Hand-over after the customer visit

The customer supplies toys to a large toy company. They need a coin bank robot for ages eight and up that drives by radio remote, talks, hears a clap, lights up its face and guards a child's savings. Their contract is reopened every year: colours may change each season, and returned toys are opened, repaired and closed again on their own bench. Volume is 100,000 a year.

What it has to do:
- Take coins 16 to 30 mm across and up to 3 mm thick from above, without being opened, and keep 150 g of them under lock and key. No coin may reach live parts, however the toy lies.
- Stand within 290 mm high, 190 wide and 160 deep, arms down and face forward. Weigh no more than 500 g empty.
- Drive at 0.15 m/s or more on hard indoor floors, turn on the spot, and climb a 5 degree ramp with 150 g of coins. Fingers must not reach meshing parts.
- Let the child set the pose of head and arms, and hold it.
- Accept the customer's serving tray. Its tongue is 25 mm wide and 5 thick and goes 22 into the chest; 100 g stands on it 34 mm ahead of the chest. No open hole when the tray is off.
- Give an hour of mixed play from a 3.7 V rechargeable battery that comes off for charging. The customer's charging lead ends in a keyed two-pole plug, 6 by 4 mm.
- Survive the toy-safety tests: 70 N pull on hand and head, 70 N sideways on a foot, 70 N push on the face, 0.45 N m twist on the head, and 20 N sideways on hands or anything that stands out from the head.

We mould and assemble plastic toys. Our tool room builds straight side slides but no collapsing cores, and the line has screwdrivers, no cement or welding.

**Design reasoning**

The awkward part of this brief is that the savings want to sit high, where the coins go in, while the drive wants its weight low. I settle the coins first, because they fix the head, and the head fixes the rest.

**Where the coins go**

The torso looks like the natural safe, but a 30 mm coin would have to fall through the neck. The neck I need for turning the head has a 23 mm bore, already claimed by wires, and the torso must also take the tray's tongue, speaker and main board. So the coins stay in the head, in a drawer 48 mm wide that comes out through the back. Its inside is about 45 x 48 x 36 mm, or 78 cm³. Loose coins fill about half of that with metal, so 150 g takes less than half the drawer.

The slot in the crown is 32 x 3.5 mm. Below it a flat chute, 33 x 4.4 inside, is moulded in one with a closed housing round the drawer. The housing's widest opening is the 14.3 mm window for the lock's cam, so a 16 mm coin stays in. An infrared sensor in the chute's wall notices coins without touching them. The lock is a barrel that a flat key turns by a quarter, raising a cam behind two ribs in the head. It has no wards, so a screwdriver opens it as well as the key does. Whether that counts as lock and key I ask the customer; a no means wards in barrel and key.

**Getting 38:1 into a foot**

Real tracks would suit the look, but they put a belt and its running nips on the outside of each foot. I use four 24 mm wheels inside rigid feet that only look tracked. The rear pair drives, with TPE tyres. The front pair is bare acetal, so that it slides sideways when the robot turns on the spot. With at most about 5 N on the front wheels, tray included, and a friction of 0.2, that takes 1 N x 67 mm = 67 N mm, or about 0.6 N at each driven tyre.

Loaded with coins and tray the robot weighs about 0.82 kg. A 5 degree ramp asks 0.7 N and rolling perhaps 0.4 N. Each foot has a size 130 motor, which gives about 0.8 mN m when running. Through 37.6:1 at 65 % that is 19.6 mN m at the wheel, and two wheels push with 2 x 19.6 / 12 = 3.3 N. Without load the wheel turns at 9,000 / 37.6 = 239 rpm, or 0.30 m/s.

The motor lies across the foot, so plain spur gears will do; lengthwise it would need a worm or crown gear. It is 38 mm long over its shaft, so its tail runs into a boss on the foot's inner face. Three pairs of module 0.5 gears (10:44, 12:44, 12:28) reach only 13.5 + 14 + 10 = 37.5 mm, and the axle is 48 mm from the motor. An idler of 44 teeth bridges the last pair without changing the ratio. The gears are acetal on 2 mm steel pins, in an ABS case and cover that hold the centres. The last gear is moulded with its wheel, and the wheels run on fixed 3 mm steel axles.

The hips are fixed. A 70 N push outward at axle height acts about 87 mm below the upper edge of the hip's seat. That is 6.1 N m, which puts about 200 N on each lower screw. So each hip gets four 2.6 x 10 screws through a 3 mm floor with gussets, leaving 7 mm of each screw in its post.

**Poses that stay**

Servos in the arms would add motors, wires and mass for something a hand does well. Each shoulder is a 16 mm spigot turning in a sleeve of the torso, with a greased rubber ring squeezed by an acetal retainer. I expect about 0.15 N m of friction; the arm's weight asks under 0.01. Clicks would hold too, but only in steps. The retainer's lug meets stops at 43 degrees below level and 55 above. With 20 N sideways on the claw, 61.5 mm out, the drum tips on its far edge and the retainer's screw carries 20 x 78 / 16.7 = 94 N. Elbows are fixed, and the claws swivel on a ring of their own.

The neck uses the same idea and turns 45 degrees each way. A twist of 0.45 N m puts about 26 N on its lug, at 17 mm radius.

**Tray and battery**

The tray's 1 N at 34 mm would tip its tongue out of the chest. A shelf behind the slot has a hood over the tongue's end, which holds it down with 1 x 34 / 22 = 1.5 N. A sprung flap closes the slot when the tray is away.

Three rechargeable AAA cells would come close to the voltage, but weigh about 35 g; a 400 mAh lithium pouch weighs 9. It sits with its protection board in a module on the robot's back, held by two side latches. The module's socket takes both the robot's plug and the charging lead. Mixed play draws about 0.35 A, or 1.3 W.

**Making and wiring it**

At this volume every made plastic piece is injection moulded. The shells are ABS, mostly with 1.5 mm walls, and the pieces that glow are milky polystyrene. Black and white are separate mouldings, so a new season's colours need only other pellets. Seams run through the openings for neck, ears, coin slot and chest slot, which saves slides. The legs are the same fore and aft, so one inner and one outer shell serve both sides. Forearm, elbow link and shoulder band are each made of two equal halves, four to a robot.

Eight leads pass up the neck and twist with the head. Each motor's plug passes through a hollow hip spigot. Supply, speaker, microphone and motors use different connector series. The left and right motor plugs can still be swapped, which a drive test on the line will show.

Legs, arms, head and battery are built as units. Each torso half has its leg and arm screwed on from inside. Speaker, switch and boards go into the left half, then tray guide, flap and head, and four screws close the right half. The battery goes on last. Every shell opens again with a screwdriver; the forearm shows no screws because shoulder and claw hold it shut. The price is 77 screws in four sizes, a lot of driving for the line.

**Against the brief**

- Coins: missed in two points. 30 x 3 mm passes, 150 g fits, and 14.3 mm is the housing's widest gap toward the boards. But a coin of up to 25 mm can be pushed in through the chest flap and slip past the tray guide to the main board, so the guide must become a closed box round tongue and flap. And nothing in the chute stops a coin from being shaken back out of the slot with the robot upside down. The chute needs a flap that falls shut when the robot is turned over, tried with every size of coin and with the sensor, which sees 5 mm far and must not take the flap for a coin.
- Size: met, at 255 x 170 x about 140 mm.
- Mass: missed. I estimate 570 g against 500. Thinner walls would cost strength in the 70 N tests, so I ask the customer whether 570 g will do.
- Speed: to be timed; I expect about 0.25 m/s.
- Turning on the spot: to be tested; the drive has almost three times the push it needs.
- Ramp: to be tested. The push is ample, but with the hips 21.5 mm ahead of the neck's middle the front wheels would lift at about 7 degrees with 150 g of coins, and at only 4 with the drawer brim full. The heels touch only some 9 degrees later, too late to catch it. This is what coins in the head cost. A start on the ramp asks another 2.9 degrees (0.25 m/s in half a second), or 7.9 in all, so even 150 g would be too much. So the legs sit 10 mm further aft on the torso, and the microphone lies ahead of the left hip: less the shift of their own weight, that is about 7 mm under a mass centre some 130 mm up, or 3 degrees more with either load. With 150 g that makes about 10 degrees. Brim full it makes only 7: the robot then stands on the ramp, but may lift its front wheels when it starts there. The controller must then stretch the start to a second, which asks only 1.5 degrees, or 6.5 in all.
- Fingers: met. The gaps round the driven wheel are 4.4 mm before and behind the tyre and 0.8 beside its flange, and the nearest mesh is some 16 mm above the sole. A last gear of 36 teeth would have to run open just above the sole, where fluff and hair reach it. With 28 teeth the outer shell closes under it, 0.6 mm away, but hair can still get in through the gaps round the wheel. If a trial with hair winds it up, the sole's windows must close in on the tyre.
- Poses: to be tested for friction and wear.
- Tray: to be tested for fit, as the slot leaves the tongue only 0.1 mm a side. The hood takes the 1.5 N, and the flap closes the slot when the tray is off.
- An hour of play: to be tested. On paper mixed play lasts 400 / 350 = 1.1 hours, if the motors run a third of the time. Driving and talking without a pause gives about 37 minutes.
- Charging and repair: repair is met, as screws alone close the shells. The battery unlatches by hand, but its socket leaves a 6 x 4 mm plug only 0.05 mm a side, and the customer must still confirm the plug's key, tolerance and polarity.
- Pull, push and twist: to be tested. The ear's fin should bend about 2 mm under 20 N. On the face, a thumb squarely on one pupil is the weak spot: two bridges 1.5 mm wide carry it, and with only the plate's 1.2 mm of depth they would yield at about 17 N, not 70. A web behind each makes them 3 mm deep, for 17 x (3 / 1.2)² = 106 N. The middle of the face is backed by ribs.
- Remote, voice, clap and lights: to be tested. The hand-held remote is a job of its own.
- Colours: met.
- Tool room and line: nothing is cemented or welded, but leads must come ready soldered, the power switch's with the speaker clamp already threaded on, as no plug passes its slot, and the mould drawings have to show that straight slides free every undercut.

**Still open**

- Not yet in the model that follows, and holding up its release: the chute flap and the closed tray guide.
- The mass waits for the customer's answer, and the release waits with it, since a no would change the walls and so the moulds. Lock and charging plug wait for an answer too.

design.py (build123d, millimetres) builds the pieces and their assembly, and ends with product, the parts list, where each made piece names the folder of its shop programs. Its other words: bodies: what moves as one, the first standing still; joins: how the copies of a body hold; joints: a tree, each at 0 in the pose drawn; after: joints that move first; holds_by: the pair that keeps a setting, or hand, or load; flexible: thin and springy; stops: copies that meet at the end of a range; couples: gears, screws, belts and cables; rolls: how it runs on the floor; springs: their two ends; cables: drawn only; order: each copy with the way it comes from, and how far; show: about six seconds of the product at work; comes_out: pulls right out; along: threaded on before the wire is fixed; beside: lies by the product; carries: the load of its use; yearly: how many are made in a year; spec: the ratings, loads, sizes and flows of such a product; drives: what moves each axis; tools: tool points with their payload. Part 1 of 4:

FILE: design.py
"""Coin bank toy robot on four hidden wheels: moulded shells, two gear motors, a locking drawer in the head."""

import functools
import math

from build123d import *

# Each shell is drawn with Z along the pull of its mould and Z = 0 in its seam.
# Legs and torso: X runs aft and Y is the height. Head: X runs across and Y is the height. Arms: X runs toward the claw.

# Mouldings
WALL, SUNK = 1.5, 0.5  # SUNK: how near the outside a rib or post ends
DRAFT, RIB_DRAFT, SHUT_DRAFT = 1.0, 0.6, 4  # SHUT_DRAFT: where cavity and core shut on each other
BEVEL_ANGLE, BEVEL_DRAFT = 30, 3  # the same at the mouth of a notch whose sides stay square
WALL_R, THIN_R, ROOT_R = WALL / 2, 0.6, 0.4  # inside corners: of walls, of thin walls, and at the roots of ribs
RIB, THIN_RIB, LIP, PLAY = 1.2, 1.0, 0.9, 0.1  # THIN_RIB: behind a face that shows
STUB_ROOM = 0.6  # ahead of the stub that a gate leaves
PIN_FLOAT = 0.35  # at each end of a steel pin, for its length of plus or minus 0.5 to ISO 2338

# Tapping screws: diameter, length, head diameter, head height
HIP_SCREW, SHELL_SCREW, SMALL_SCREW, FINE_SCREW = (2.6, 10, 4.9, 2.16), (2.6, 8, 4.9, 2.16), (2.3, 7, 4.4, 1.91), (2, 6, 3.8, 1.66)

# Legs
LEG_X, LEG_Y = 57.5, 10  # LEG_Y: the legs sit aft, so that coins in the head don't tip the robot on a ramp
HUB_Y, HUB_Z = 28, 32
FOOT_R, FOOT_HALF, FOOT_EDGE = 29, 23, 7
SOLE_Z, SOLE_Y, SOLE_HALF, SOLE_LEAN = 2, 47.5, 15.5, 12
HIP_Z, HIP_R, SHIN_SLOPE = 84, 17, 26
SHIN_OUT, SHIN_IN, SHIN_PANEL = 17.5, 22.5, 19
TREAD_ANGLES, TREAD_R, TREAD_SUNK, TREAD_OUT, TREAD_IN = (-32, 0, 32, 64), 2.9, 1.7, 11, 7
STUDS, SHIN_STUDS, STUD_D = [(9, 51), (-9, 51), (9, 13), (-9, 13)], [(19, 65.5), (-19, 65.5)], 5.5
HUB_D, HUB_FLAT_D, HUB_HIGH, HUB_BUTTON_D, HUB_BUTTON_TOP = 44, 32, 3.7, 13, 27.5
BAR_Z, BAR_WIDE, BAR_HIGH = 11, 8, 2.8
MOTOR_Z, BOSS_D, BOSS_HIGH, BOSS_CAP, BOSS_BUTTON_D, BOSS_BUTTON_HIGH = 46.4, 28, 37.3, 2.6, 9.5, 1.7
HUBS = [(-HUB_Y, HUB_Z), (HUB_Y, HUB_Z)]
LEG_SCREWS, LEG_SEAT = [(-51, HUB_Z), (51, HUB_Z), (-14, 76), (14, 76)], -1.8
HUB_SCREWS, HUB_FOOT, HUB_SEAT = [(-40, HUB_Z), (40, HUB_Z)], 19.2, 17.8
HIP_SCREWS, HIP_FACE_R, HIP_FACE_FROM = [(-8.5, 87), (8.5, 87), (-5.2, 94.2), (5.2, 94.2)], 15.5, 88
HIP_SPIGOT_Z, HIP_BORE, HIP_SPIGOT_WALL, HIP_SPIGOT_LONG = 88.2, (6.6, 5.3), 1, 2.8  # it passes a JST PHR-2 plug of 5.8 x 4.5

# Wheels and gear train, 37.6 to 1: 10:44, 12:44, and 12:28 through an idler
WHEEL_Y, WHEEL_D, RIM_D, RIM_RIBS, TYRE_FROM, TYRE_TO = 33.5, 24, 21, 12, -5.5, 6.8
RIM_FLANGE_D, RIM_FLANGE_TO, GATE_SUNK, FRONT_HUB_D = 22.6, 7.8, 0.2, 7.8
AXLE_Z, AXLE_D, AXLE_LONG, AXLE_FROM = WHEEL_D / 2, 3, 32, -13
PIN_D, PIN_LONG, PIN_STARTS = 2, 16, (-7.2, -0.7, 1)
MODULE, PRESSURE_ANGLE, SHIFT, BACKLASH = 0.5, 20, 0.3, 0.1
MOTOR_TEETH, PINION_TEETH, GEAR_TEETH, OUTPUT_TEETH = 10, 12, 44, 28
GEAR_FACE, GEAR_STEP, GEAR_FROM, GEAR_TO, GEAR_HUB_D = 2.5, 6.5, -4, 12, 4.2
AXLES = [(-WHEEL_Y, AXLE_Z), (WHEEL_Y, AXLE_Z)]
GEAR_PITCH, OUTPUT_PITCH = MODULE * (GEAR_TEETH + PINION_TEETH) / 2, MODULE * (GEAR_TEETH + OUTPUT_TEETH) / 2
GEAR_Z = MOTOR_Z - MODULE * (GEAR_TEETH + MOTOR_TEETH) / 2
IDLER_SPAN = math.dist((GEAR_PITCH, GEAR_Z), AXLES[1])
IDLER_RADIANS = math.acos((GEAR_PITCH ** 2 + IDLER_SPAN ** 2 - OUTPUT_PITCH ** 2) / (2 * GEAR_PITCH * IDLER_SPAN)) - math.asin((GEAR_Z - AXLE_Z) / IDLER_SPAN)
GEAR_PINS = [(0, GEAR_Z), (GEAR_PITCH, GEAR_Z), (GEAR_PITCH * (1 + math.cos(IDLER_RADIANS)), GEAR_Z + GEAR_PITCH * math.sin(IDLER_RADIANS))]
CASE_OUTLINE, CASE_WALL, CASE_FLOOR, CASE_TOP = [(-16, 16.5), (42.5, 16.5), (42.5, 47), (14, 57), (-16, 57)], 1.2, -7.5, 12.3
CASE_SCREWS, CASE_MOUNTS, CASE_LUG_D, AXLE_LUG_D = [(-13.5, 19), (-13.5, 54.5), (40, 45)], [(0, 9.5), (0, 65)], 8, 10
MOTOR_D, MOTOR_FLATS, MOTOR_LONG, MOTOR_EDGE, MOTOR_SHAFT_D, MOTOR_SHAFT_LONG = 20.1, 15.1, 25, 0.8, 2, 9.5  # size 130
MOTOR_BOSS_D, MOTOR_TAIL_D, MOTOR_TAIL, MOTOR_OVERALL, KNURL_D, KNURL_TEETH = 6.15, 10, 2.3, 38, 2.18, 12
MOTOR_PAD_D, MOTOR_PAD_BORE, MOTOR_PAD, PAD_SEAT_D, PAD_SQUEEZED = 18, 9.5, 2, 14, 1.4  # a foam washer, and the ring in the leg that presses on it
PINION_FROM, PINION_LONG = -4.8, 5.5

# Torso
TORSO_TOP, TORSO_BOTTOM, TORSO_BACK = 155, 81, 60.7
CHEST = [(-28.8, TORSO_TOP), (-27.8, 120), (-17, TORSO_BOTTOM)]
TORSO_HALF, FLANK_HALF, TORSO_EDGE, FLANK_EDGE = 33.4, 32.2, 4.5, 5.2
FRAME_Y, FRAME_BOTTOM, YOKE_Z = 47, 78.5, 141
HIP_PAD = (-13, 23, 82.5, 103)
HIP_FLOOR, HIP_GUSSET_Y, HIP_GUSSET_X, HIP_GUSSET_TOP = 3, 12, 14, 100
SHOULDER = (4.5, 131.5)
COLLAR_D, COLLAR_X = 38, 40.5
SLEEVE_D, SLEEVE_X, RING_SEAT_D, RING_SEAT_DEEP = 22, 32, 19.8, 1.1
TORSO_SCREWS, TORSO_JOINT = [(44.5, 148), (-14, 148), (42, 88), (-16.8, 103)], 12
SPEAKER, SPEAKER_D, SPEAKER_X, GRILLE_RINGS, GRILLE_HOLE_D = (31, 112.5), 27, 30, (5, 10), 1.8
CLAMP_X, CLAMP_THICK, CLAMP_SCREWS, CLAMP_OVERHANG = 24.5, 2.4, [(31, 94), (31, 131)], 4.5
MICROPHONE, MICROPHONE_D, MICROPHONE_X = (-8.5, 90), 6, 33
SWITCH, SWITCH_SIZE, SWITCH_X, SWITCH_TRAVEL, SWITCH_CAP = (44, 136), (5.8, 11.6), 31, 3.5, 5.4
CAP_FLANGE, LEVER = 7.2, 3
SLOT_HALF, SLOT_BOTTOM, SLOT_TOP = 12.5, 112.8, 121
SLOT_BEVELS = (-25.4, -26.8)  # where the bevels on its lower and upper edge start
FLAP_PIVOT, FLAP_HINGE_D, FLAP_PIN_D, FLAP_POST_X, FLAP_SWING = (-22.5, 123.7), 4, 2, 14.8, 85
FLAP_HALF = SLOT_HALF - 0.3
FLAP_FLOAT, SPRING_LONG, SPRING_LEGS = 0.2, 1.5, (0.3, 1.2)  # the legs along the coil: the flap's, then the wall's
SPRING_X = FLAP_POST_X - PLAY - SPRING_LONG
TONGUE_THICK, TONGUE_LONG, TRAY_REACH = 5, 22, 34  # of the serving tray that plugs into the chest
GUIDE_Y, GUIDE_HOOD, GUIDE_Z, GUIDE_X = (-19, -4), -12, SLOT_BOTTOM - 0.3 - WALL, FLANK_HALF - WALL
POCKET_DEEP = 4.5  # of the pockets on the flanks that hold the tray guide and the plug board
MAIN_BOARD, MAIN_BOARD_X, MAIN_BOARD_SCREWS = (-2, 48, 94.5, 143.5), 16, [(2, 106.5), (44, 98.5), (25, 139.5)]

# Battery module
BATTERY_HALF, BATTERY_THICK, BATTERY_CROWN_R, BATTERY_EDGE = 32.4, 11, 240, 3.5
BATTERY_Y, BATTERY_Z = TORSO_BACK + PLAY, (TORSO_TOP + FRAME_BOTTOM) / 2
BATTERY_RIBS, BATTERY_RIB_LONG = (3.5, 13, 22.5), 26
BATTERY_SCREWS, BATTERY_LID, BATTERY_SEAT = [(x, y) for x in (-26, 26) for y in (-17.5, 17.5)], 1.4, 2
LATCH_POCKET, LATCH_X = (44.5, 52.6, 105, 127), 35.4
LATCH_Z = (LATCH_POCKET[2] + LATCH_POCKET[3]) / 2
WING_Y, WING_HALF, TAB_HALF, WING_X, WING_ROOT, BARB = 56, 18, 8.5, 32.2, 6.6, 0.7
WING_ROOM = 1.1  # how far a latch arm is pressed in before the torso's back wall stops it
BARB_ROOM = 0.3  # between a barb and its catch, so that it drops in clear of the pocket's rounded corner
PLUG_Z, TURRET, TURRET_HIGH = 136, (21, 14.5), 8
PLUG_SIZE, PLUG_KEY, PLUG_LONG, PLUG_LEAD_X = (6, 4), 1.4, 5.9, 12.5
PLUG_BOARD_X, PLUG_BOARD_Y, PLUG_BOARD_ENDS = TORSO_HALF - WALL, 50.9, {1: 10, -1: 14}  # its ends differ, so that it fits one way only
CELL, CELL_Y, TAPE = (35, 25, 5), -4.5, 0.5  # pouch cell 502535
CELL_BOARD, CELL_BOARD_PEG, LID_GATE = (34, 14), 14, 5

# Arms
ARM_X, ARM_DROP, ARM_LOWEST, ARM_HIGHEST = 53.5, 39, -43, 55  # the swing ends short of the leg and just short of the head
DRUM_R, DRUM_IN, DRUM_OUT, DOME_TOP = 17.5, ARM_X - COLLAR_X, 6, 21
DOME_STUD_R, DOME_STUD_Z, DOME_STUD_D = 12.4, 17.7, 5.2
BAND_HALF, BAND_PROUD, BAND_END, BAND_TAB = 7.5, 1.5, 2.5, (8, 1)
SPIGOT_D, SPIGOT_END = 16, SLEEVE_X - 0.15 - ARM_X
PEG_D, PEG_CIRCLE_R, PEG_ANGLES, PEG_ROOM = 2.6, 4.7, (60, 120, 180, 240, 300), 0.4
DRUM_SCREWS, DRUM_JOINT, DRUM_SEAT = [(-11, 0), (11, 0)], -3, -4.5
RETAINER_THICK, LUG_WIDE, LUG_R, STOP_THICK = 2.4, 8, 16.5, 3
FOREARM_FROM, FOREARM_TO, FOREARM_HALF = 25, 50, 12.2
LINK_HIGH, LINK_WIDE, LINK_FROM, LINK_TO = 17, 18.4, -2.5, FOREARM_FROM - PLAY
LINK_ROOM, LINK_BEVEL_X = 0.12, 14.2  # in the drum's notch, and where the bevels on its edges start
LINK_WALL, LINK_HOLE_D, TANG_FROM, FOREARM_PEGS = 1.2, 7.3, 3.5, [(33, 2.8), (43, 2.8)]
CUFF_R, CUFF_DEEP, CLAW_FROM, CLAW_WALL, CLAW_BACK = 17.5, 8.5, FOREARM_TO + 0.2, 1.3, 2.8
WRIST_RING, WRIST_BORE_D, STEM_BORE_D, STEM_HEAD_D, STEM_HEAD = (14, 1.5), 16.6, 11.2, 19, 1.4  # the bore squeezes the ring by a fifth
GROOVE_D, GROOVE_WIDE, GROOVE_TO = WRIST_RING[0] + 0.2, 2, CLAW_FROM + CLAW_BACK + PLAY
FINGER_HALF, CLAW_SCREWS, CLAW_JOINT, CLAW_SEAT = 5.7, [(61.5, 13.6), (61.5, -14.1)], -2, -3.2
SHORT_FINGER = [(53, 7.5), (73.5, 7.5), (77.5, 12), (72, 19.3), (58, 19.8), (53, 16.5)]
LONG_FINGER = [(53, -8), (53, -16.5), (58, -20.2), (79, -20.2), (84.5, -13.5), (80, -8.5)]
KNUCKLES = [[(56, 8.2), (66.5, 8.2), (66.5, 17), (62, 19), (56.5, 17.6)], [(56, -8.8), (56.5, -18), (58.5, -19.5), (72, -19.5), (63.5, -8.8)]]
FINGER_ROOTS = [[(56.3, 8.5), (65.5, 8.5), (60.5, 18.2), (56.8, 17.3)], [(56.3, -9.1), (56.8, -17.8), (58.6, -19.1), (63, -9.1)]]

# Head
HEAD_Y, HEAD_HALF, HEAD_BOTTOM, HEAD_TOP, HEAD_R, CROWN_R = 24, 41.5, 160.5, 242, 19, 400
FACE_FRONT, FACE_R, FACE_Z, FACE_RIM = 39.5, 180, 202, 2.3
NAPE, NAPE_LEAN, NAPE_EDGE, NAPE_DRAFT = 44.3, 5.5, 14, 1.5
HEAD_SCREWS, HEAD_JOINT = [(x, z) for x in (-30, 30) for z in (172, 230)], 4
COIN_SLOT = (32, 3.5)
EYE_Z, EYE_D, PUPIL_D = 208, 27, 18
EYES = [(-20, EYE_Z), (20, EYE_Z)]
SMILE_Z, SMILE_R, SMILE_WIDE, SMILE_SWEEP = 184.5, 9, 3, 80
BULKHEAD, BAFFLE, DIFFUSER, FACE_BOARD_Z = 28, 1.2, 1.2, 23
DIFFUSER_PLATE, BAFFLE_PLATE = (-36, 36, 172, 233.5), (-37, 37, 168, 234)
FACE_SCREWS, FACE_POST_HOLE_D = [(-27, 180), (27, 180), (-10, 229), (10, 229)], 4.3
FACE_GATE_Z, FACE_GATE_D = 236.2, 1.5  # a pin behind the brow, by which the panel is gated
FACE_BOARD, FACE_BOARD_SCREWS = (-32, 32, 175.5, 222), [(-18, 188), (18, 188)]
CHUTE_SCREWS, CHUTE_LUG_D = [(x, z) for z in (170.5, 234.2) for x in (-21, 21)], 7
CHUTE_GAP, CHUTE_TOP, HOUSING_WALL, HOUSING_DRAFT, CAM_WINDOW = 2.2, 239.7, 1.95, 0.55, (-4, 10.3)
SENSOR_Z, SENSOR_SIZE, SENSOR_LUG, SENSOR_SCREW_X = 224, (10.2, 5.8, 7), 1.4, 8.6
EAR_X, EAR_Z, EAR_D, EAR_HIGH, EAR_WALL = HEAD_HALF + PLAY, 208, 52, 7.3, 1.5
EAR_RING_D, EAR_RING_IN, EAR_BRIDGE = 38, 28, 3
EAR_TUBE_D, EAR_POST_D, EAR_POST_R, EAR_BOARD_Z, EAR_PADS_Z = 41.4, 4, 21.4, -2.6, (EAR_Z - 17, EAR_Z + 8)
RING_TUBE_D, RING_FLANGE_Z = 25.6, 3.3
FIN_ANGLE, FIN_ENDS, FIN_WIDE, FIN_THICK, FIN_RECESS, FIN_LEAN, FIN_ROOT = 42, [(15, 0), (47.8, 0)], 30, 4.3, 1.3, 5, 15.5

# Neck: square in the torso and round in the head, which is turned on it by hand
NECK_Y, NECK_WIDE, NECK_R, NECK_GROOVE, NECK_BORE = 21.5, 31, 10, 26.2, 23.2
NECK_TURN, NECK_LUG_R, NECK_FLANGE, NECK_RING = 45, 18.5, HEAD_BOTTOM + WALL + 0.55, (26, 2)

# Drawer and lock
DRAWER_HALF, DRAWER_FLOOR, DRAWER_RIM, DRAWER_TOP, DRAWER_FRONT, DRAWER_GAP = 24, 176.5, 214, 228.5, 7, 0.9
DRAWER_WALL, DRAWER_RIBS, DRAWER_RIB_LONG = 1.3, (186, 193, 200, 207), 20
LOCK_Z, LOCK_BOSS_D, LOCK_PROUD = 221, 12.4, 2.9
LOCK_Y = NAPE + (LOCK_Z - FACE_Z) * math.tan(math.radians(NAPE_LEAN))
BARREL_D, BARREL_HEAD_D, BARREL_SEAT, BARREL_FLATS, BARREL_END, LOCK_FLOOR = 7.5, 9.6, -0.2, 5.4, -6.9, -0.9
BARREL_STOP_D = 4.2  # of the seat in the cam that the barrel's end is screwed against; the stub of its gate stands beside it
CAM_SEAT, CAM_FACE, CAM_REACH, CAM_WIDE, CAM_FLOOR = -2.4, -3.6, 12.5, 7, 1.3
KEY_BOW, KEY_LONG, KEY_BLADE, KEY_PLACE = 17, 38, (2.8, 5.6), (-62, 67.5, 0)  # the key lies on the floor behind the right foot

# Electrics. A socket is given by its middle on its board and the angle at which its pins count up.
BOARD, THIN_BOARD = 1.6, 1.0
BOARD_CORNER, BOARD_HOLE_D, FINE_HOLE_D, PEG_HOLE_D = 2, 2.7, 2.3, 2.2
EAR_BOARD_D, EAR_BOARD_TOP, EAR_LAMP_R, EAR_LAMPS = 50, 17.6, 16, 8
PITCHES = {"XH": 2.5, "PH": 2, "ZH": 1.5, "PicoBlade": 1.25}  # JST's series, and Molex PicoBlade
SOCKET_PITCH, POLE_PITCH, MOTOR_TAG, SWITCH_TAGS = PITCHES["PH"], PITCHES["XH"], 4, 3
MAIN_SOCKETS = {"power": (-21.2, 8, 90, "XH"), "speaker": (-21, -5, 90, "ZH"), "microphone": (-10, -20.5, 180, "PicoBlade"),
                "left motor": (3, -20.5, 180, "PH"), "right motor": (12, -20.5, 180, "PH"), "head": (10.3, 20.5, 180, "PH")}
FACE_SOCKETS = {"harness": (0, 192.5, 0), "left ear": (29, 203, 90), "right ear": (-29, 203, 90), "coin": (2.5, 217.5, 0)}
TOUCH_PAD, EAR_PADS, CELL_PADS = (-4.5, 218.5), (0, -5), (7.5, -3.5)
SPRING_TIPS = [(-1.15, -9.4), (-4.1, 6.8)]


# Outlines

def disc(d, at=(0, 0)):
    with BuildSketch() as sketch:
        with Locations(at):
            Circle(d / 2)
    return sketch.face()


def oblong(x0, x1, y0, y1, radius=0):
    return polygon([(x0, y0), (x1, y0), (x1, y1), (x0, y1)], radius)


def polygon(points, radius=0, inset=0):
    with BuildSketch() as sketch:
        Polygon(*points, align=None)
        if inset:
            offset(amount=-inset, kind=Kind.INTERSECTION)
        if radius:
            fillet(sketch.vertices(), radius)
    return sketch.face()


def hexagon(d, at):
    return polygon([polar(d / 2, 30 + 60 * k, at) for k in range(6)], 0.5)


def stadium(a, b, wide):
    with BuildSketch() as sketch:
        SlotCenterPoint(((a[0] + b[0]) / 2, (a[1] + b[1]) / 2), b, wide)
    return sketch.face()


def corner(sketch, point):
    return sketch.vertices().sort_by_distance((*point, 0))[0]


def polar(radius, angle, about=(0, 0)):
    return about[0] + radius * math.cos(math.radians(angle)), about[1] + radius * math.sin(math.radians(angle))


def slope(angle):
    return math.tan(math.radians(angle))


# Solids

def prism(outline, z0, z1, angle=DRAFT, edge=0):
    """The outline at z0, drawn to z1 with draft, and rounded there."""
    way = math.copysign(1, z1 - z0)
    with BuildPart() as solid:
        extrude(outline.moved(Pos(0, 0, z0)), abs(z1 - z0), dir=(0, 0, way))
        if angle:
            draft([f for f in solid.faces() if abs(f.normal_at().Z) < 0.5], Plane((0, 0, z0), z_dir=(0, 0, way)), angle)
        if edge:
            fillet(solid.faces().sort_by(Axis.Z)[-1 if way > 0 else 0].edges(), edge)
    return solid.solid()


def turned(profile, at=(0, 0), rounds=()):
    """A profile of (radius, z) turned about Z. rounds: (corner's number, radius)."""
    with BuildPart() as solid:
        with BuildSketch(Plane.XZ) as section:
            Polygon(*profile, align=None)
            for number, radius in rounds:
                fillet(corner(section, profile[number]), radius)
        revolve(axis=Axis.Z)
    return solid.solid().moved(Pos(*at))


def cone(d, at, z0, z1, angle=RIB_DRAFT):
    """A round post or hole of diameter d at z0, narrowing toward z1."""
    base, high = Plane((*at, z0), z_dir=(0, 0, z1 - z0)), abs(z1 - z0)
    return Solid.make_cone(d / 2, d / 2 - high * slope(angle), high, base) if angle else Solid.make_cylinder(d / 2, high, base)


def upright(outline, low, high, angle=0):
    """A prism along Y; the outline's own Y points along -Z."""
    return prism(outline, low, high, angle).rotate(Axis.X, -90)


def shut_end(solid, x, way):
    """Its end toward that way along X, cut off at x in the seam by a face that leans in: the core shuts on the cavity there."""
    return solid.split(Plane((x, 0, 0), z_dir=(-way, 0, -slope(SHUT_DRAFT))))


def block(x0, x1, y0, y1, z0, z1):
    return Solid.make_box(abs(x1 - x0), abs(y1 - y0), abs(z1 - z0), Plane((min(x0, x1), min(y0, y1), min(z0, z1))))


# Features of the piece that is being built

def pad(outline, z0, z1, angle=DRAFT, edge=0):
    add(prism(outline, z0, z1, angle, edge))


def pocket(outline, z0, z1, angle=DRAFT, edge=0):
    add(prism(outline, z0, z1, angle, edge), mode=Mode.SUBTRACT)


def cut(*solids):
    add(list(solids), mode=Mode.SUBTRACT)


def mirrored(solid, plane=Plane.XY):
    return solid.mirror(plane)


def add_within(skin, *solids):
    """Ribs and posts, trimmed to the shell that they stand in."""
    add([piece for solid in solids for piece in solid.intersect(skin).solids()])


def post(d, at, tip, root):
    """A round post of diameter d at its tip, growing toward its root."""
    return cone(d, at, tip, root, -RIB_DRAFT)


def rib(outline, tip, root, edge=0):
    """A rib with that outline at its tip, growing toward its root, and rounded at its tip."""
    solid = prism(outline, tip, root, -RIB_DRAFT)
    return solid.fillet(edge, solid.faces().sort_by(Axis.Z)[0 if root > tip else -1].edges()) if edge else solid


def roots(piece, z):
    """The edges on which rings, ribs and posts stand on the plate's face at that level."""
    plate = piece.faces().filter_by(Plane.XY).filter_by_position(Axis.Z, z - 0.01, z + 0.01).sort_by(SortBy.AREA)[-1]
    return plate.inner_wires().edges()


def hole(d, at, mouth, bottom, lead=0.3, angle=RIB_DRAFT):
    """A hole of diameter d at its bottom, with a lead-in chamfer; a deep one has draft."""
    deep = abs(bottom - mouth)
    wide = d / 2 + (deep * slope(angle) if deep > 3 else 0)
    return turned([(0, mouth), (wide + lead, mouth), (wide, mouth + math.copysign(lead, bottom - mouth)), (d / 2, bottom), (0, bottom)], at)


def bore(d, z0, waist, z1):
    """A running bore, cored from both ends."""
    return hole(d, (0, 0), z0, waist, 0.2).fuse(hole(d, (0, 0), z1, waist, 0.2))


def boss(screw, at, tip, root):
    return post(2.1 * screw[0], at, tip, root)


def pilot(screw, at, mouth, bottom):
    return hole(0.8 * screw[0] - 2 * abs(bottom - mouth) * slope(RIB_DRAFT), at, mouth, bottom)


def clearance(screw, at, z0, z1):
    return cone(screw[0] + 0.3, at, z0, z1, 0)


def well(screw, at, tip, root):
    """The tube round a sunk screw."""
    return post(screw[2] + 2.6, at, tip, root)


def counterbore(screw, at, seat, mouth):
    return post(screw[2] + 0.4, at, seat, mouth)


def seam_outline(skin, inset):
    with BuildSketch() as sketch:
        add([f for f in skin.faces().filter_by(Plane.XY) if abs(f.center().Z) < 1e-6])
        if inset:
            offset(amount=-inset, kind=Kind.ARC)
    return sketch.face()


def add_lip(skin, room, way):
    """The tongue that stands past the seam and locates the other half."""
    add(prism(seam_outline(skin, WALL / 2 + PLAY / 2), 0, way * LIP, 0).cut(prism(seam_outline(room, 0), 0, way * LIP, 0)))


def cut_notches(notches, way):
    """Openings at the seam, carried on through the lip that stands that way."""
    cut(*notches, *[block(b.min.X, b.max.X, b.min.Y, b.max.Y, 0, way * LIP) for b in (n.bounding_box() for n in notches)])


def cut_rebate(skin, room, way):
    deep = way * (LIP + PLAY)
    cut(prism(seam_outline(skin, WALL / 2 - PLAY / 2), 0, deep, 0).cut(prism(seam_outline(room, 0.4), 0, deep, 0)))


def handed(side):
    """The piece for the right side is the mirror image of the left one."""
    if side < 0:
        mirror(about=Plane.YZ, mode=Mode.REPLACE)


# Skins. With an inset each gives the room inside its wall.

def shin_outline(inset):
    """The leg above the foot: a triangle with a round top."""
    apex, base = HIP_Z + (HIP_R - inset) / math.sin(math.radians(SHIN_SLOPE)), HUB_Z + 22
    half = (apex - base) * slope(SHIN_SLOPE)
    with BuildSketch() as sketch:
        Polygon((-half, base), (half, base), (0, apex), align=None)
        fillet(corner(sketch, (0, apex)), HIP_R - inset)
    return sketch.face()


def twin_hub(inset, side, floor):
    """Two hub discs and the bars between them, standing on the foot's flank."""
    top, rim, flat = FOOT_HALF + HUB_HIGH - inset, HUB_D / 2 - inset, HUB_FLAT_D / 2 - inset / 4
    profile = [(0, floor), (rim, floor), (rim - 0.3, top - 2), (flat, top), (0, top)]
    with BuildPart() as hubs:
        add([turned([(r, side * z) for r, z in profile], at, [(2, 1.5 - inset / 2)]) for at in HUBS])
        for z in (HUB_Z - BAR_Z, HUB_Z + BAR_Z):
            pad(stadium((-16, z), (16, z), BAR_WIDE - 2 * inset), side * floor, side * (FOOT_HALF + BAR_HIGH - inset), 2, 2.3 - inset)
    return hubs.part


def motor_boss():
    """The boss on the foot's inner face, blended into it, with the line of a cap at its end."""
    r, root, step = BOSS_D / 2 - 0.1, PLAY - SHIN_IN, BOSS_CAP - BOSS_HIGH
    return turned([(0, root + 0.7), (r + 3, root + 0.7), (r + 3, root), (r, root), (r - 0.2, step), (r - 0.55, step), (r - 0.6, -BOSS_HIGH),
                   (0, -BOSS_HIGH)], (0, MOTOR_Z), [(3, 2.6), (6, 1.5)])


@functools.cache
def leg_skin(side, inset=0):
    """The outer (side 1) or inner (side -1) half of a leg."""
    with BuildPart() as skin:
        pad(stadium(*HUBS, 2 * (FOOT_R - inset)), 0, side * (FOOT_HALF - inset), edge=FOOT_EDGE - inset)
        toe, instep = (SOLE_Y, SOLE_Z), polar(20, 90 - SOLE_LEAN, (SOLE_Y, SOLE_Z))
        pad(polygon([(-toe[0], toe[1]), toe, instep, (-instep[0], instep[1])], inset, inset), 0, side * (SOLE_HALF - inset), edge=inset / 2)
        if side > 0:
            pad(shin_outline(inset + 4.2), SHIN_OUT - 3, SHIN_PANEL - inset, edge=WALL_R if inset else 1)
            if not inset:  # the crease between the shin's panel and the foot
                fillet([e for e in skin.edges(Select.NEW) if e.center().Z > SHIN_OUT], WALL_R)
            pad(shin_outline(inset), 0, SHIN_OUT - inset, edge=3.2 - inset)
        else:
            pad(shin_outline(inset), 0, inset - SHIN_IN, edge=5 - inset)
            add(twin_hub(inset, -1, FOOT_HALF - 3))
            add(prism(disc(BOSS_D - 2 * inset, (0, MOTOR_Z)), -15, inset - BOSS_HIGH, edge=2 - inset) if inset else motor_boss())
    return skin.part


def torso_outline(inset):
    """The torso seen from the side, drawn on past its back."""
    (y0, z0), (y1, z1), (y2, z2) = CHEST
    top, bottom, back = z0 - inset, z2 + inset, TORSO_BACK + 12
    with BuildSketch() as sketch:
        with BuildLine():
            ThreePointArc((y0 + inset, top), (y1 + inset, z1), (y2 + 1.5 * inset, bottom))
            Polyline((y2 + 1.5 * inset, bottom), (back, bottom), (back, top), (y0 + inset, top))
        make_face()
        fillet(corner(sketch, (y0, z0)), 9 - inset)
        fillet(corner(sketch, (y2, z2)), 6.5 - inset)
    return sketch.face()


def flank_outline(inset):
    """The sunk panel on each side, below the yoke and ahead of the battery frame."""
    with BuildSketch() as sketch:
        with BuildLine():
            Polyline((FRAME_Y + inset, 70), (-40, 70), (-40, YOKE_Z + inset), (SHOULDER[0], YOKE_Z + inset), (22, 136 + inset))
            ThreePointArc((22, 136 + inset), (37 + inset * 0.7, 128 + inset * 0.7), (43 + inset, 113))
            Line((43 + inset, 113), (FRAME_Y + inset, 70))
        make_face()
    return sketch.face()


def collar():
    """The shoulder's collar, blended into the flank."""
    r, root = COLLAR_D / 2 - PLAY, FLANK_HALF - PLAY
    return turned([(0, root - 2), (r + 2.3, root - 2), (r + 2.3, root), (r, root), (r - 0.15, COLLAR_X), (0, COLLAR_X)], SHOULDER, [(3, 2.2), (4, 1)])


@functools.cache
def torso_skin(inset=0):
    """The left half of the torso."""
    with BuildPart() as skin:
        pad(torso_outline(inset), 0, TORSO_HALF - inset, edge=TORSO_EDGE - inset)
        pad(oblong(FRAME_Y + inset, TORSO_BACK + 10, FRAME_BOTTOM + inset, 100, 2 if inset else 0), 0, TORSO_HALF - inset, edge=2.5 - inset)
        sunk = prism(torso_outline(inset - PLAY), 0, FLANK_HALF - inset, edge=FLANK_EDGE - inset)
        cut(prism(flank_outline(inset), TORSO_HALF + 1, FLANK_HALF - 2 * FLANK_EDGE, 3).cut(sunk))
        pad(oblong(HIP_PAD[0] + inset, HIP_PAD[1] - inset, HIP_PAD[2] + inset, HIP_PAD[3] - inset, 2.2 - inset), FLANK_HALF - 5,
            LEG_X - SHIN_IN - inset, edge=ROOT_R if inset else 0)
        add(prism(disc(COLLAR_D - 2 * inset, SHOULDER), FLANK_HALF - 4, COLLAR_X - inset, edge=WALL_R) if inset else collar())
        pad(oblong(LATCH_POCKET[0] + inset, LATCH_POCKET[1] - inset, LATCH_POCKET[2] + inset, LATCH_POCKET[3] - inset), FLANK_HALF - 4,
            LATCH_X - 0.8 * inset, edge=ROOT_R if inset else 0.8)
        split(bisect_by=Plane((TORSO_BACK - inset, 0, 0), z_dir=(1, 0, slope(RIB_DRAFT))), keep=Keep.BOTTOM)
        if inset:
            fillet([e for e in skin.faces().sort_by(Axis.X)[-1].edges() if e.center().Z > PLAY], WALL_R)
    return skin.part


@functools.cache
def battery_skin(inset=0):
    """The battery module, its back crowned from top to bottom. Y = 0 is half way up."""
    high = (TORSO_TOP - FRAME_BOTTOM) / 2
    with BuildPart() as skin:
        pad(oblong(inset - BATTERY_HALF, BATTERY_HALF - inset, inset - high, high - inset, 5 - inset), 0, BATTERY_THICK + 1, 2)
        with Locations((0, 0, BATTERY_THICK - BATTERY_CROWN_R)):
            Cylinder(BATTERY_CROWN_R - inset, 100, rotation=(0, 90, 0), mode=Mode.INTERSECT)
        fillet(skin.faces().sort_by(SortBy.AREA)[-2:].sort_by(Axis.Z)[-1].edges(), BATTERY_EDGE - inset)
    return skin.part


@functools.cache
def shoulder_skin(side, inset=0):
    """The domed outer (side 1) or flat inner (side -1) half of a shoulder drum."""
    r = DRUM_R - inset
    with BuildPart() as skin:
        if side > 0:
            with BuildSketch(Plane.XZ) as section:
                with BuildLine():
                    flank = Line((r, 0), (r - DRUM_OUT * slope(DRAFT), DRUM_OUT))
                    dome = ThreePointArc(flank @ 1, polar(r - 0.6, 40, (0, DRUM_OUT - 0.8)), (5 - inset / 4, DOME_TOP - inset))
                    Polyline(dome @ 1, (0, DOME_TOP - inset), (0, 0), (r, 0))
                make_face()
            revolve(axis=Axis.Z)
        else:
            pad(disc(2 * r), 0, inset - DRUM_IN, edge=WALL_R if inset else 0.8)
    return skin.part


def forearm_outline(inset, grow=0):
    low, high = 12.4 + grow, 14.6 + grow
    return polygon([(FOREARM_FROM, -low), (FOREARM_TO, -high), (FOREARM_TO, high), (FOREARM_FROM, low)], inset=inset)


@functools.cache
def forearm_skin(inset=0):
    """Half a forearm, with its side panel and its ridges above and below."""
    with BuildPart() as skin:
        pad(forearm_outline(inset), 0, FOREARM_HALF - inset, RIB_DRAFT)
        long_edges = [e for e in skin.faces().sort_by(Axis.Z)[-1].edges() if abs((e % 0).X) > 0.5]
        fillet(long_edges, 4 - inset)
        if not inset:
            fillet([e for e in skin.faces().sort_by(Axis.X)[0].edges() if e.center().Z > PLAY], 1.5)
            pad(polygon([(28, -7), (48.5, -8.2), (48.5, 8.2), (28, 7)], 1.5), FOREARM_HALF - 1, FOREARM_HALF + 1.1, 3, 0.9)
            pad(polygon([(26.5, -13.4), (49, -15.4), (49, 15.4), (26.5, 13.4)]), 0, 5.5, edge=0.8)
    return skin.part


@functools.cache
def claw_skin(inset=0):
    """Half a claw: the domed cuff, with a thick back that turns on the forearm's stem, and two faceted fingers."""
    back = CLAW_FROM
    with BuildPart() as skin:
        with BuildSketch() as section:
            with BuildLine():
                rim = (back + 2, CUFF_R - 1.6 * inset)
                Polyline((back + CUFF_DEEP - inset, 0), (back + inset, 0), (back + inset, rim[1]), rim)
                ThreePointArc(rim, (back + 6.7 - inset, 10 - inset / 2), (back + CUFF_DEEP - inset, 0))
            make_face()
        revolve(axis=Axis.X, revolution_arc=180)
        split(bisect_by=Plane((back + inset * CLAW_BACK / CLAW_WALL, 0, 0), z_dir=(1, 0, -slope(RIB_DRAFT))))
        if inset:
            fillet(skin.faces().sort_by(Axis.X)[0].edges().sort_by(Axis.Z)[-1], ROOT_R / 2)
        for finger in (SHORT_FINGER, LONG_FINGER):
            pad(polygon(finger, WALL_R if inset else 0, inset), 0, FINGER_HALF - inset, edge=THIN_R if inset else 0.5)
    return skin.part


def head_outline(inset):
    """The head seen from the front: a rounded square with an arched crown."""
    half = HEAD_HALF - inset
    with BuildSketch() as sketch:
        add(oblong(-half, half, HEAD_BOTTOM + inset, HEAD_TOP + 5))
        with Locations((0, HEAD_TOP - CROWN_R)):
            Circle(CROWN_R - inset, mode=Mode.INTERSECT)
        fillet(sketch.vertices(), HEAD_R - inset)
    return sketch.face()


def face_curve(depth=0):
    """All that lies behind the curve of the face, and so much deeper."""
    return Solid.make_cylinder(FACE_R - depth, 120, Plane((-60, FACE_Z, FACE_FRONT - FACE_R), x_dir=(0, 0, -1), z_dir=(1, 0, 0)))


def nape_plane(depth=0):
    """The leaning back of the head, its normal pointing in."""
    return Plane((0, FACE_Z, -NAPE), x_dir=(1, 0, 0), z_dir=(0, slope(NAPE_LEAN), 1)).offset(depth)


@functools.cache
def head_skin(side, inset=0):
    """The front (side 1) or rear (side -1) half of the head."""
    with BuildPart() as skin:
        if side > 0:
            pad(head_outline(inset), 0, FACE_FRONT + 1, RIB_DRAFT)
            add(face_curve(), mode=Mode.INTERSECT)
            if not inset:
                fillet(skin.faces().sort_by(Axis.Z)[-1].edges(), 1.4)
        else:
            pad(head_outline(inset), 0, -NAPE - 8, NAPE_DRAFT)
            split(bisect_by=nape_plane(inset))
            fillet(skin.faces().sort_by(Axis.Z)[0].edges(), NAPE_EDGE - inset)
    return skin.part


@functools.cache
def ear_dome(inset=0):
    """The ear's disc, dished outward."""
    rim, top = EAR_D / 2 - inset, EAR_HIGH - inset
    with BuildPart() as dome:
        with BuildSketch(Plane.YZ) as section:
            with BuildLine():
                Polyline((0, top), (0, 0), (rim, 0), (rim - 0.2, 4.5 - inset), (EAR_RING_D / 2 + 1, 5.2 - inset), (EAR_RING_D / 2 + 0.6, 5.8 - inset))
                TangentArc((0, top), (EAR_RING_D / 2 + 0.6, 5.8 - inset), tangent=(1, 0))
            make_face()
            fillet(corner(section, (rim, 4.5 - inset)), 2 - inset)
        revolve(axis=Axis.Z)
    return dome.part


def leaning(solid):
    """Tipped in over the crown, about a level line FIN_ROOT above the ear's middle."""
    return solid.rotate(Axis((*polar(FIN_ROOT, 90 - FIN_ANGLE), 0), (*polar(1, 180 - FIN_ANGLE), 0)), FIN_LEAN)


def fin(inset=0, thick=FIN_THICK):
    """The ear's fin, along X."""
    blade = prism(stadium(*FIN_ENDS, FIN_WIDE - 2 * inset), -0.2 * bool(inset), thick, FIN_LEAN + 1, 2 - inset)
    return leaning(blade)


# Legs. Each shell is the same fore and aft, so both legs share them.

def treads(reach):
    """The mock track's cleats, half sunk into both round ends of the foot."""
    way, tip = math.copysign(1, reach), TREAD_R - abs(reach) * slope(DRAFT)
    profile = [(0, 0), (TREAD_R, 0), (tip, reach + way * 0.6), (0, reach + way * 0.6)]
    places = [polar(FOOT_R - TREAD_SUNK, angle, HUBS[1]) for angle in TREAD_ANGLES]
    return [turned(profile, (k * y, z), [(2, 2.4)]) for y, z in places for k in (-1, 1)]


def wheel_windows(reach):
    return [prism(oblong(y - 11, y + 11, 0, SOLE_Z + 3), 0, reach, 3) for y, _ in AXLES]


def axle_seats(tip, bottom, root):
    """Holes that hold the axles' ends; a thinner pin cores out the rest of each post."""
    return [h for at in AXLES for h in (hole(AXLE_D + 0.02, at, tip, bottom, angle=0), cone(2.2, at, bottom, root))]


def hip_bore(grow=0):
    wide, high = HIP_BORE[0] / 2 + grow, HIP_BORE[1] / 2 + grow
    return oblong(-wide, wide, HIP_SPIGOT_Z - high, HIP_SPIGOT_Z + high, 0.8 + grow)


def boss_button(inset=0):
    """It is hollow, for the tail of the motor's shaft."""
    return prism(disc(BOSS_BUTTON_D - 2 * inset, (0, MOTOR_Z)), WALL - BOSS_HIGH, inset - BOSS_HIGH - BOSS_BUTTON_HIGH, edge=0.5)


def pad_seat():
    """A low ring round the motor's rear bearing."""
    r, tip, root = PAD_SEAT_D / 2, CASE_FLOOR - MOTOR_LONG - PAD_SQUEEZED, WALL - BOSS_HIGH
    return turned([(r - 0.5, tip), (r + 0.5, tip), (r + 0.55, root), (r + 1.5, root), (r + 1.5, root - SUNK), (r - 1.5, root - SUNK), (r - 1.5, root),
                   (r - 0.55, root)], (0, MOTOR_Z), [(2, ROOT_R), (7, ROOT_R)])


def hip_face():
    """The flat that bears on the torso, carried out over the leg's rounded edge."""
    return prism(disc(2 * HIP_FACE_R, (0, HIP_Z)) & oblong(-HIP_R, HIP_R, HIP_FACE_FROM, HIP_Z + HIP_R), 4 - SHIN_IN, -SHIN_IN)


def make_leg_inner():
    skin, lower, upper = leg_skin(-1), HIP_SCREWS[:2], HIP_SCREWS[2:]
    ties = [*zip(lower, LEG_SCREWS[2:]), *zip(lower, upper)]
    wall_ties = [*[((y, z), (2.5 * y, z)) for y, z in lower], *[((y, z), (2 * y, 2 * z - HIP_Z)) for y, z in upper]]
    with BuildPart() as shell:
        add([skin, *treads(-TREAD_IN), boss_button(), hip_face()])
        for at in HUBS:
            pad(disc(HUB_BUTTON_D, at), -FOOT_HALF - HUB_HIGH + 0.5, -HUB_BUTTON_TOP, edge=0.4)
        pad(hip_bore(HIP_SPIGOT_WALL), -SHIN_IN, -SHIN_IN - HIP_SPIGOT_LONG, RIB_DRAFT, 0.4)
        cut(leg_skin(-1, WALL), boss_button(WALL))
        # Screw wells, gearbox posts, ribbed hip posts and axle posts
        add_within(leg_skin(-1, SUNK), *[rib(oblong(k * 52.5, k * 57, HUB_Z - 2.6, HUB_Z + 2.6), -0.4, -30) for k in (-1, 1)],
                   *[rib(stadium(*tie, RIB), -14.5, -30) for tie in wall_ties])
        fillet([e for e in shell.edges(Select.NEW) if e.length > 2 * RIB], ROOT_R)
        add_within(leg_skin(-1, SUNK),
                   *[well(SHELL_SCREW, at, 0, -30) for at in LEG_SCREWS],
                   *[boss(SMALL_SCREW, at, CASE_FLOOR, -30) for at in CASE_MOUNTS],
                   *[boss(HIP_SCREW, at, -13.5, -30) for at in HIP_SCREWS], *[rib(stadium(*tie, RIB), -14.5, -30) for tie in ties],
                   *[post(5.6, at, CASE_FLOOR - PLAY, -30) for at in AXLES])
        add(pad_seat())
        add_lip(skin, leg_skin(-1, WALL), 1)
        cut(*wheel_windows(TYRE_FROM - 0.8), block(-SOLE_Y - 5, SOLE_Y + 5, 0, SOLE_Z + 13, 0, LIP))
        cut(*leg_inner_holes(), *[clearance(SHELL_SCREW, at, 1, -3) for at in LEG_SCREWS])
        cut(*[pilot(SMALL_SCREW, at, CASE_FLOOR, -20) for at in CASE_MOUNTS], *axle_seats(CASE_FLOOR - PLAY, AXLE_FROM - PIN_FLOAT, -21.4))
    return shell.part


def leg_inner_holes():
    """What is sunk into the inner shell from outside."""
    return [*[counterbore(SHELL_SCREW, at, LEG_SEAT, -30) for at in LEG_SCREWS],
            *[pilot(HIP_SCREW, at, -SHIN_IN, -14.8) for at in HIP_SCREWS], rib(hip_bore(), WALL - SHIN_IN, -30)]


def make_leg_outer():
    skin = leg_skin(1)
    with BuildPart() as shell:
        add([skin, *treads(TREAD_OUT)])
        add([prism(disc(HUB_BUTTON_D, at), FOOT_HALF - 1, HUB_BUTTON_TOP, edge=0.5) for at in HUBS])
        fillet(roots(shell, FOOT_HALF), WALL_R)  # under the hub cover
        add([prism(hexagon(STUD_D, at), FOOT_HALF - 1, FOOT_HALF + 1.2, 3, 0.3) for at in STUDS])
        add([prism(hexagon(STUD_D, at), SHIN_PANEL - 1.2, SHIN_PANEL + 1.4, 3, 0.3) for at in SHIN_STUDS])
        cut(leg_skin(1, WALL), *[prism(disc(HUB_BUTTON_D - 2 * WALL, at), FOOT_HALF - 2, HUB_BUTTON_TOP - WALL, RIB_DRAFT, WALL_R) for at in HUBS])
        # Screw posts, cups for the hub cover's posts and axle posts
        add_within(leg_skin(1, SUNK), *[rib(oblong(k * 52.5, k * 57, HUB_Z - RIB / 2, HUB_Z + RIB / 2), 2, 30) for k in (-1, 1)])
        fillet([e for e in shell.edges(Select.NEW) if e.length > 2 * RIB], ROOT_R)
        add_within(leg_skin(1, SUNK),
                   *[boss(SHELL_SCREW, at, 0, 30) for at in LEG_SCREWS],
                   *[post(7.6, at, HUB_SEAT, 30) for at in HUB_SCREWS],
                   *[post(5.6, at, CASE_TOP + CASE_WALL + PLAY, 30) for at in AXLES])
        cut_rebate(skin, leg_skin(1, WALL), 1)
        # The windows end beside the drive wheel's flange, so that the sole closes under the last gear
        cut(*wheel_windows(RIM_FLANGE_TO + 0.8), *leg_outer_holes(), *[clearance(SMALL_SCREW, at, 15, 22) for at in HUB_SCREWS])
        cut(*[pilot(SHELL_SCREW, at, 0, deep) for at, deep in zip(LEG_SCREWS, (20.5, 20.5, 16.5, 16.5))],
            *axle_seats(CASE_TOP + CASE_WALL + PLAY, AXLE_FROM + AXLE_LONG + PIN_FLOAT, 20.5))
    return shell.part


def leg_outer_holes():
    return [post(5.1, at, HUB_FOOT, FOOT_HALF + 1) for at in HUB_SCREWS]


def make_hub_cover():
    with BuildPart() as cover:
        add(twin_hub(0, 1, FOOT_HALF))
        cut(twin_hub(1.3, 1, FOOT_HALF - 1), *[cone(HUB_BUTTON_D + 0.2, at, FOOT_HALF, 30, 0) for at in HUBS])
        add([boss(SMALL_SCREW, at, HUB_FOOT, FOOT_HALF + HUB_HIGH - SUNK) for at in HUB_SCREWS])
        cut(*[pilot(SMALL_SCREW, at, HUB_FOOT, FOOT_HALF + HUB_HIGH - 1.3) for at in HUB_SCREWS])
    return cover.part


# Gearbox and wheels

def motor_outline(grow=0, at=(0, 0)):
    with BuildSketch() as sketch:
        with Locations(at):
            Circle(MOTOR_D / 2 + grow)
            Rectangle(2 * MOTOR_D, MOTOR_FLATS + 2 * grow, mode=Mode.INTERSECT)
    return sketch.face()


def gearbox_plate(z0, z1):
    """The outline that case and cover share, with the lug for the axle."""
    pad(polygon(CASE_OUTLINE, 2), z0, z1, 0)
    pad(stadium(AXLES[1], (WHEEL_Y, 22), AXLE_LUG_D), z0, z1, 0)
    add([cone(6, at, z0, z1, 0) for at in CASE_SCREWS])


def pin_seat(at, mouth, end):
    """A parallel seat for a gear pin, with room for the longest."""
    return hole(PIN_D + 0.02, at, mouth, end + math.copysign(PIN_FLOAT, end - mouth), 0.2, 0)


def case_cores():
    """The two taller gear posts are cored from below."""
    return [cone(2.2, at, CASE_FLOOR, start - WALL) for at, start in zip(GEAR_PINS[1:], PIN_STARTS[1:])]


def mount_slot(wide):
    """It points at the axle: the axle places the case, and this slot, over a post of the leg, clocks it."""
    (y, z), (axle_y, axle_z) = CASE_MOUNTS[1], AXLES[1]
    angle = math.degrees(math.atan2(z - axle_z, y - axle_y))
    return stadium(polar(-0.2, angle, (y, z)), polar(0.2, angle, (y, z)), wide)

def make_gearbox_case(side):
    floor, tips = CASE_FLOOR + CASE_WALL, [GEAR_FROM + k * GEAR_STEP - 0.2 for k in range(3)]
    with BuildPart() as case:
        pad(polygon(CASE_OUTLINE, 2), floor, CASE_TOP, RIB_DRAFT)
        cut(rib(polygon(CASE_OUTLINE, 0.8, CASE_WALL), floor, CASE_TOP, THIN_R), rib(oblong(15.5, 50, 0, 27), floor, CASE_TOP))
        add([cone(6, at, floor, CASE_TOP) for at in CASE_SCREWS])
        gearbox_plate(CASE_FLOOR, floor)
        # The socket for a size 130 motor
        with BuildSketch(mode=Mode.PRIVATE) as socket:
            add(motor_outline(0, (0, MOTOR_Z)))
            offset(amount=WALL)
        pad(socket.face(), CASE_FLOOR, -18, RIB_DRAFT)
        fillet(roots(case, CASE_FLOOR), THIN_R)
        cut(rib(motor_outline(PLAY, (0, MOTOR_Z)), CASE_FLOOR, -18, THIN_R))
        for at, root in zip(CASE_MOUNTS, (20, 53)):
            pad(stadium(at, (0, root), CASE_LUG_D), CASE_FLOOR, floor, 0)
        pad(mount_slot(CASE_LUG_D - 1), CASE_FLOOR, CASE_FLOOR - 1.2, 0)
        pocket(mount_slot(2.1 * SMALL_SCREW[0] + PLAY), CASE_FLOOR, CASE_FLOOR - 1.2, -6)
        # Each gear stands on a post, one step higher than the one before
        add([post(GEAR_HUB_D, at, tip, floor) for at, tip in zip(GEAR_PINS, tips)])
        add(cone(GEAR_HUB_D, GEAR_PINS[0], CASE_FLOOR, PIN_STARTS[0] - WALL))
        cut(hole(MOTOR_BOSS_D + PLAY, (0, MOTOR_Z), CASE_FLOOR, floor), hole(AXLE_D + PLAY, AXLES[1], CASE_FLOOR, floor))
        cut(*[pin_seat(*seat) for seat in zip(GEAR_PINS, tips, PIN_STARTS)], *case_cores())
        cut(*[pilot(SMALL_SCREW, at, CASE_TOP, floor) for at in CASE_SCREWS], *[clearance(SMALL_SCREW, at, CASE_FLOOR, floor) for at in CASE_MOUNTS])
        handed(side)
    return case.part


def cover_seats():
    tips = (GEAR_TO - GEAR_STEP + 0.2, GEAR_TO + 0.2, GEAR_TO + 0.2)
    return [(at, tip, start + PIN_LONG) for at, tip, start in zip(GEAR_PINS, tips, PIN_STARTS)]


def cover_core():
    """The long post is cored from outside."""
    return cone(2.2, GEAR_PINS[0], CASE_TOP + CASE_WALL, PIN_STARTS[0] + PIN_LONG + WALL)


def make_gearbox_cover(side):
    top = CASE_TOP + CASE_WALL
    with BuildPart() as cover:
        gearbox_plate(CASE_TOP, top)
        add([post(GEAR_HUB_D, at, tip, CASE_TOP) for at, tip, _ in cover_seats()])
        add([post(GEAR_HUB_D, at, end + WALL, top) for at, _, end in cover_seats()[1:]])
        cut(*[pin_seat(*seat) for seat in cover_seats()], cover_core())
        cut(hole(AXLE_D + PLAY, AXLES[1], CASE_TOP, top), *[clearance(SMALL_SCREW, at, CASE_TOP, top) for at in CASE_SCREWS])
        handed(side)
    return cover.part


@functools.cache
def gear_outline(teeth, shift):
    """Involute teeth, one of them on +X."""
    angle, pitch = math.radians(PRESSURE_ANGLE), MODULE * teeth / 2
    base, tip, root = pitch * math.cos(angle), pitch + MODULE * (1 + shift), pitch - MODULE * (1.25 - shift)
    thick = MODULE * (math.pi / 2 + 2 * shift * math.tan(angle)) - BACKLASH / 2

    def half(radius):
        roll = math.acos(base / max(radius, base))
        return math.degrees(thick / (2 * pitch) + math.tan(angle) - angle - math.tan(roll) + roll)

    start, edges = max(base, root), []
    flank = (start, (start + tip) / 2, tip)
    for k in range(teeth):
        middle, following = 360 * k / teeth, 360 * (k + 1) / teeth
        for way in (-1, 1):
            edges.append(Edge.make_three_point_arc(*[polar(r, middle + way * half(r)) for r in flank]))
            if start > root:
                edges.append(Edge.make_line(polar(root, middle + way * half(root)), polar(start, middle + way * half(start))))
        edges.append(Edge.make_line(polar(tip, middle - half(tip)), polar(tip, middle + half(tip))))
        edges.append(Edge.make_line(polar(root, middle + half(root)), polar(root, following - half(root))))
    return Face(Wire(edges))


def make_motor_pinion():
    press = MOTOR_SHAFT_D / 2 - 0.01
    with BuildPart() as pinion:
        extrude(gear_outline(MOTOR_TEETH, SHIFT), PINION_LONG, dir=(0, 0, 1))
        cut(turned([(0, 0), (press + 0.2, 0), (press, 0.3), (press, PINION_LONG), (0, PINION_LONG)]))
    return pinion.part


def gear_recess():
    """It leaves the hub wider than the post that it runs on, with room for the gates."""
    return turned([(3.6, 0), (9, 0), (8.8, 1), (3.8, 1)])


def make_compound_gear():
    long = GEAR_TO - GEAR_FROM - GEAR_STEP
    with BuildPart() as gear:
        extrude(gear_outline(GEAR_TEETH, -SHIFT), GEAR_FACE, dir=(0, 0, 1))
        pad(gear_outline(PINION_TEETH, SHIFT), GEAR_FACE, long, 0)
        cut(gear_recess(), bore(PIN_D + 0.12, 0, GEAR_FACE - 1, long))
    return gear.part


def make_idler_gear():
    long = GEAR_TO - GEAR_FROM - 2 * GEAR_STEP
    with BuildPart() as gear:
        extrude(gear_outline(GEAR_TEETH, -SHIFT), GEAR_FACE, dir=(0, 0, 1))
        add(cone(GEAR_HUB_D + 1, (0, 0), GEAR_FACE, long, 0))
        cut(gear_recess(), bore(PIN_D + 0.12, 0, GEAR_FACE - 1, long))
    return gear.part


def make_drive_wheel():
    """A ribbed cup for the tyre, with a flange that keeps it from the idler's teeth, moulded in one with the last gear."""
    rim, flange, start, web = RIM_D / 2, RIM_FLANGE_D / 2, CASE_FLOOR + CASE_WALL + 0.2, RIM_FLANGE_TO - WALL
    with BuildPart() as wheel:
        add(turned([(0, start), (2.9, start), (3.1, web), (rim - 1.5, web), (rim - 1.35, TYRE_FROM), (rim - 0.5, TYRE_FROM),
                    (rim - 0.15, TYRE_FROM + 0.4), (rim, TYRE_TO), (flange, TYRE_TO), (flange, RIM_FLANGE_TO), (3.1, RIM_FLANGE_TO),
                    (3, GEAR_TO), (0, GEAR_TO)]))
        knurl = rib(oblong(rim - 0.8, rim + 0.15, -0.45, 0.45), TYRE_FROM + 1.5, TYRE_TO)
        with PolarLocations(0, RIM_RIBS, 180 / RIM_RIBS):
            add(knurl)
        add(prism(gear_outline(OUTPUT_TEETH, SHIFT), RIM_FLANGE_TO, GEAR_TO - GATE_SUNK, 0).cut(post(10, (0, 0), RIM_FLANGE_TO, GEAR_TO)))
        cut(bore(AXLE_D + 0.15, start, TYRE_TO, GEAR_TO))
    return wheel.part


def make_tyre():
    """Moulded 2.5 % under the size of the rim that it grips."""
    bore = RIM_D / 2 - 0.25
    with BuildPart() as tyre:
        add(turned([(bore - 0.15, TYRE_FROM), (WHEEL_D / 2, TYRE_FROM), (WHEEL_D / 2, TYRE_TO), (bore, TYRE_TO)], rounds=[(1, 0.8), (2, 0.8)]))
    return tyre.part


def make_front_wheel():
    """A rim on a middle web, its tread slightly crowned."""
    rim, middle, half = WHEEL_D / 2, (TYRE_FROM + TYRE_TO) / 2, (TYRE_TO - TYRE_FROM) / 2
    start, end = CASE_FLOOR + 0.2, CASE_TOP + CASE_WALL - 0.2
    with BuildPart() as wheel:
        add(turned([(0, start), (2.9, start), (3.1, middle - 0.8), (rim - 1.8, middle - 0.8), (rim - 1.7, middle - half), (rim - 0.1, middle - half),
                    (rim, middle), (rim - 0.1, middle + half), (rim - 1.7, middle + half), (rim - 1.8, middle + 0.8), (FRONT_HUB_D / 2 + 0.15, middle + 0.8),
                    (FRONT_HUB_D / 2, end), (0, end)],
                   rounds=[(k, 0.8) for k in (2, 3, 5, 7, 9, 10)]))
        cut(bore(AXLE_D + 0.15, start, middle, end))
    return wheel.part


# Torso. Both halves are drawn as the left one; the right one is then mirrored.

def wall_notch(y0, y1, z0, z1, deep, angle=DRAFT):
    """An opening in a wall, from the seam to that depth."""
    return prism(oblong(y0, y1, z0, z1), 0, deep, angle)


def mouth_bevels(low, high, way, deep):
    """Bevels on the two outer edges of a notch. They start at those points of the seam, open that way along X and run out at its depth.
    The core shuts on the cavity along them"""
    reach, flare = 2.5 * way, 2.5 * slope(BEVEL_ANGLE)
    return prism(polygon([low, (low[0] + reach, low[1] - flare), (high[0] + reach, high[1] + flare), high]), 0, deep, BEVEL_DRAFT)


def neck_outline(wide):
    return oblong(-wide / 2, wide / 2, -wide / 2, wide / 2, NECK_R - (NECK_WIDE - wide) / 2)


def neck_notch(wide):
    """Half of the square hole for the neck. It runs up and down Y, and opens out from its corners toward the seam."""
    half, radius = wide / 2, NECK_R - (NECK_WIDE - wide) / 2
    mouth, crown = half + (half - radius) * slope(SHUT_DRAFT), half - radius * slope(SHUT_DRAFT)
    with BuildPart() as notch:
        with BuildSketch(Plane.XZ) as section:
            Polygon((-mouth, 0), (mouth, 0), (crown, half), (-crown, half), align=None)
            fillet(section.vertices().group_by(Axis.Y)[-1], radius)
        extrude(amount=2.5, both=True)
    return notch.part


def torso_notches():
    """The openings that the seam divides: chest slot, neck and battery turret."""
    deep = TURRET[0] / 2 + 0.2
    mouth = TURRET[1] / 2 + 0.2 + deep * slope(SHUT_DRAFT)
    low, high, half = SLOT_BOTTOM, SLOT_TOP + 0.2, SLOT_HALF + PLAY
    return [wall_notch(-35, -24.5, low, high, half).fuse(mouth_bevels((SLOT_BEVELS[0], low), (SLOT_BEVELS[1], high), -1, half)),
            neck_notch(NECK_GROOVE + 2 * PLAY).moved(Pos(NECK_Y, TORSO_TOP - 1)),
            wall_notch(TORSO_BACK - 3, TORSO_BACK + 3, PLUG_Z - mouth, PLUG_Z + mouth, deep, SHUT_DRAFT)]


def latch_room():
    """The way of the battery's latch tab, under the catch."""
    return prism(oblong(LATCH_POCKET[1] - WALL - 1, LATCH_POCKET[1] + 0.5, LATCH_Z - TAB_HALF - 0.4, LATCH_Z + TAB_HALF + 0.4), 28, TORSO_HALF)


def torso_windows(side):
    """What is sunk into a torso half from outside."""
    steps = [(LATCH_POCKET[1], TAB_HALF + 0.4), (WING_Y, TAB_HALF + 0.4), (WING_Y, WING_HALF + 0.3), (TORSO_BACK + 2, WING_HALF + 0.3)]
    latch = polygon([(y, LATCH_Z - half) for y, half in steps] + [(y, LATCH_Z + half) for y, half in reversed(steps)])
    windows = [prism(latch, WING_X - WING_ROOM, TORSO_HALF + 0.1, -SHUT_DRAFT)]
    if side < 0:
        windows += [counterbore(SHELL_SCREW, at, 1.8 - TORSO_JOINT, 36) for at in TORSO_SCREWS]
    return windows
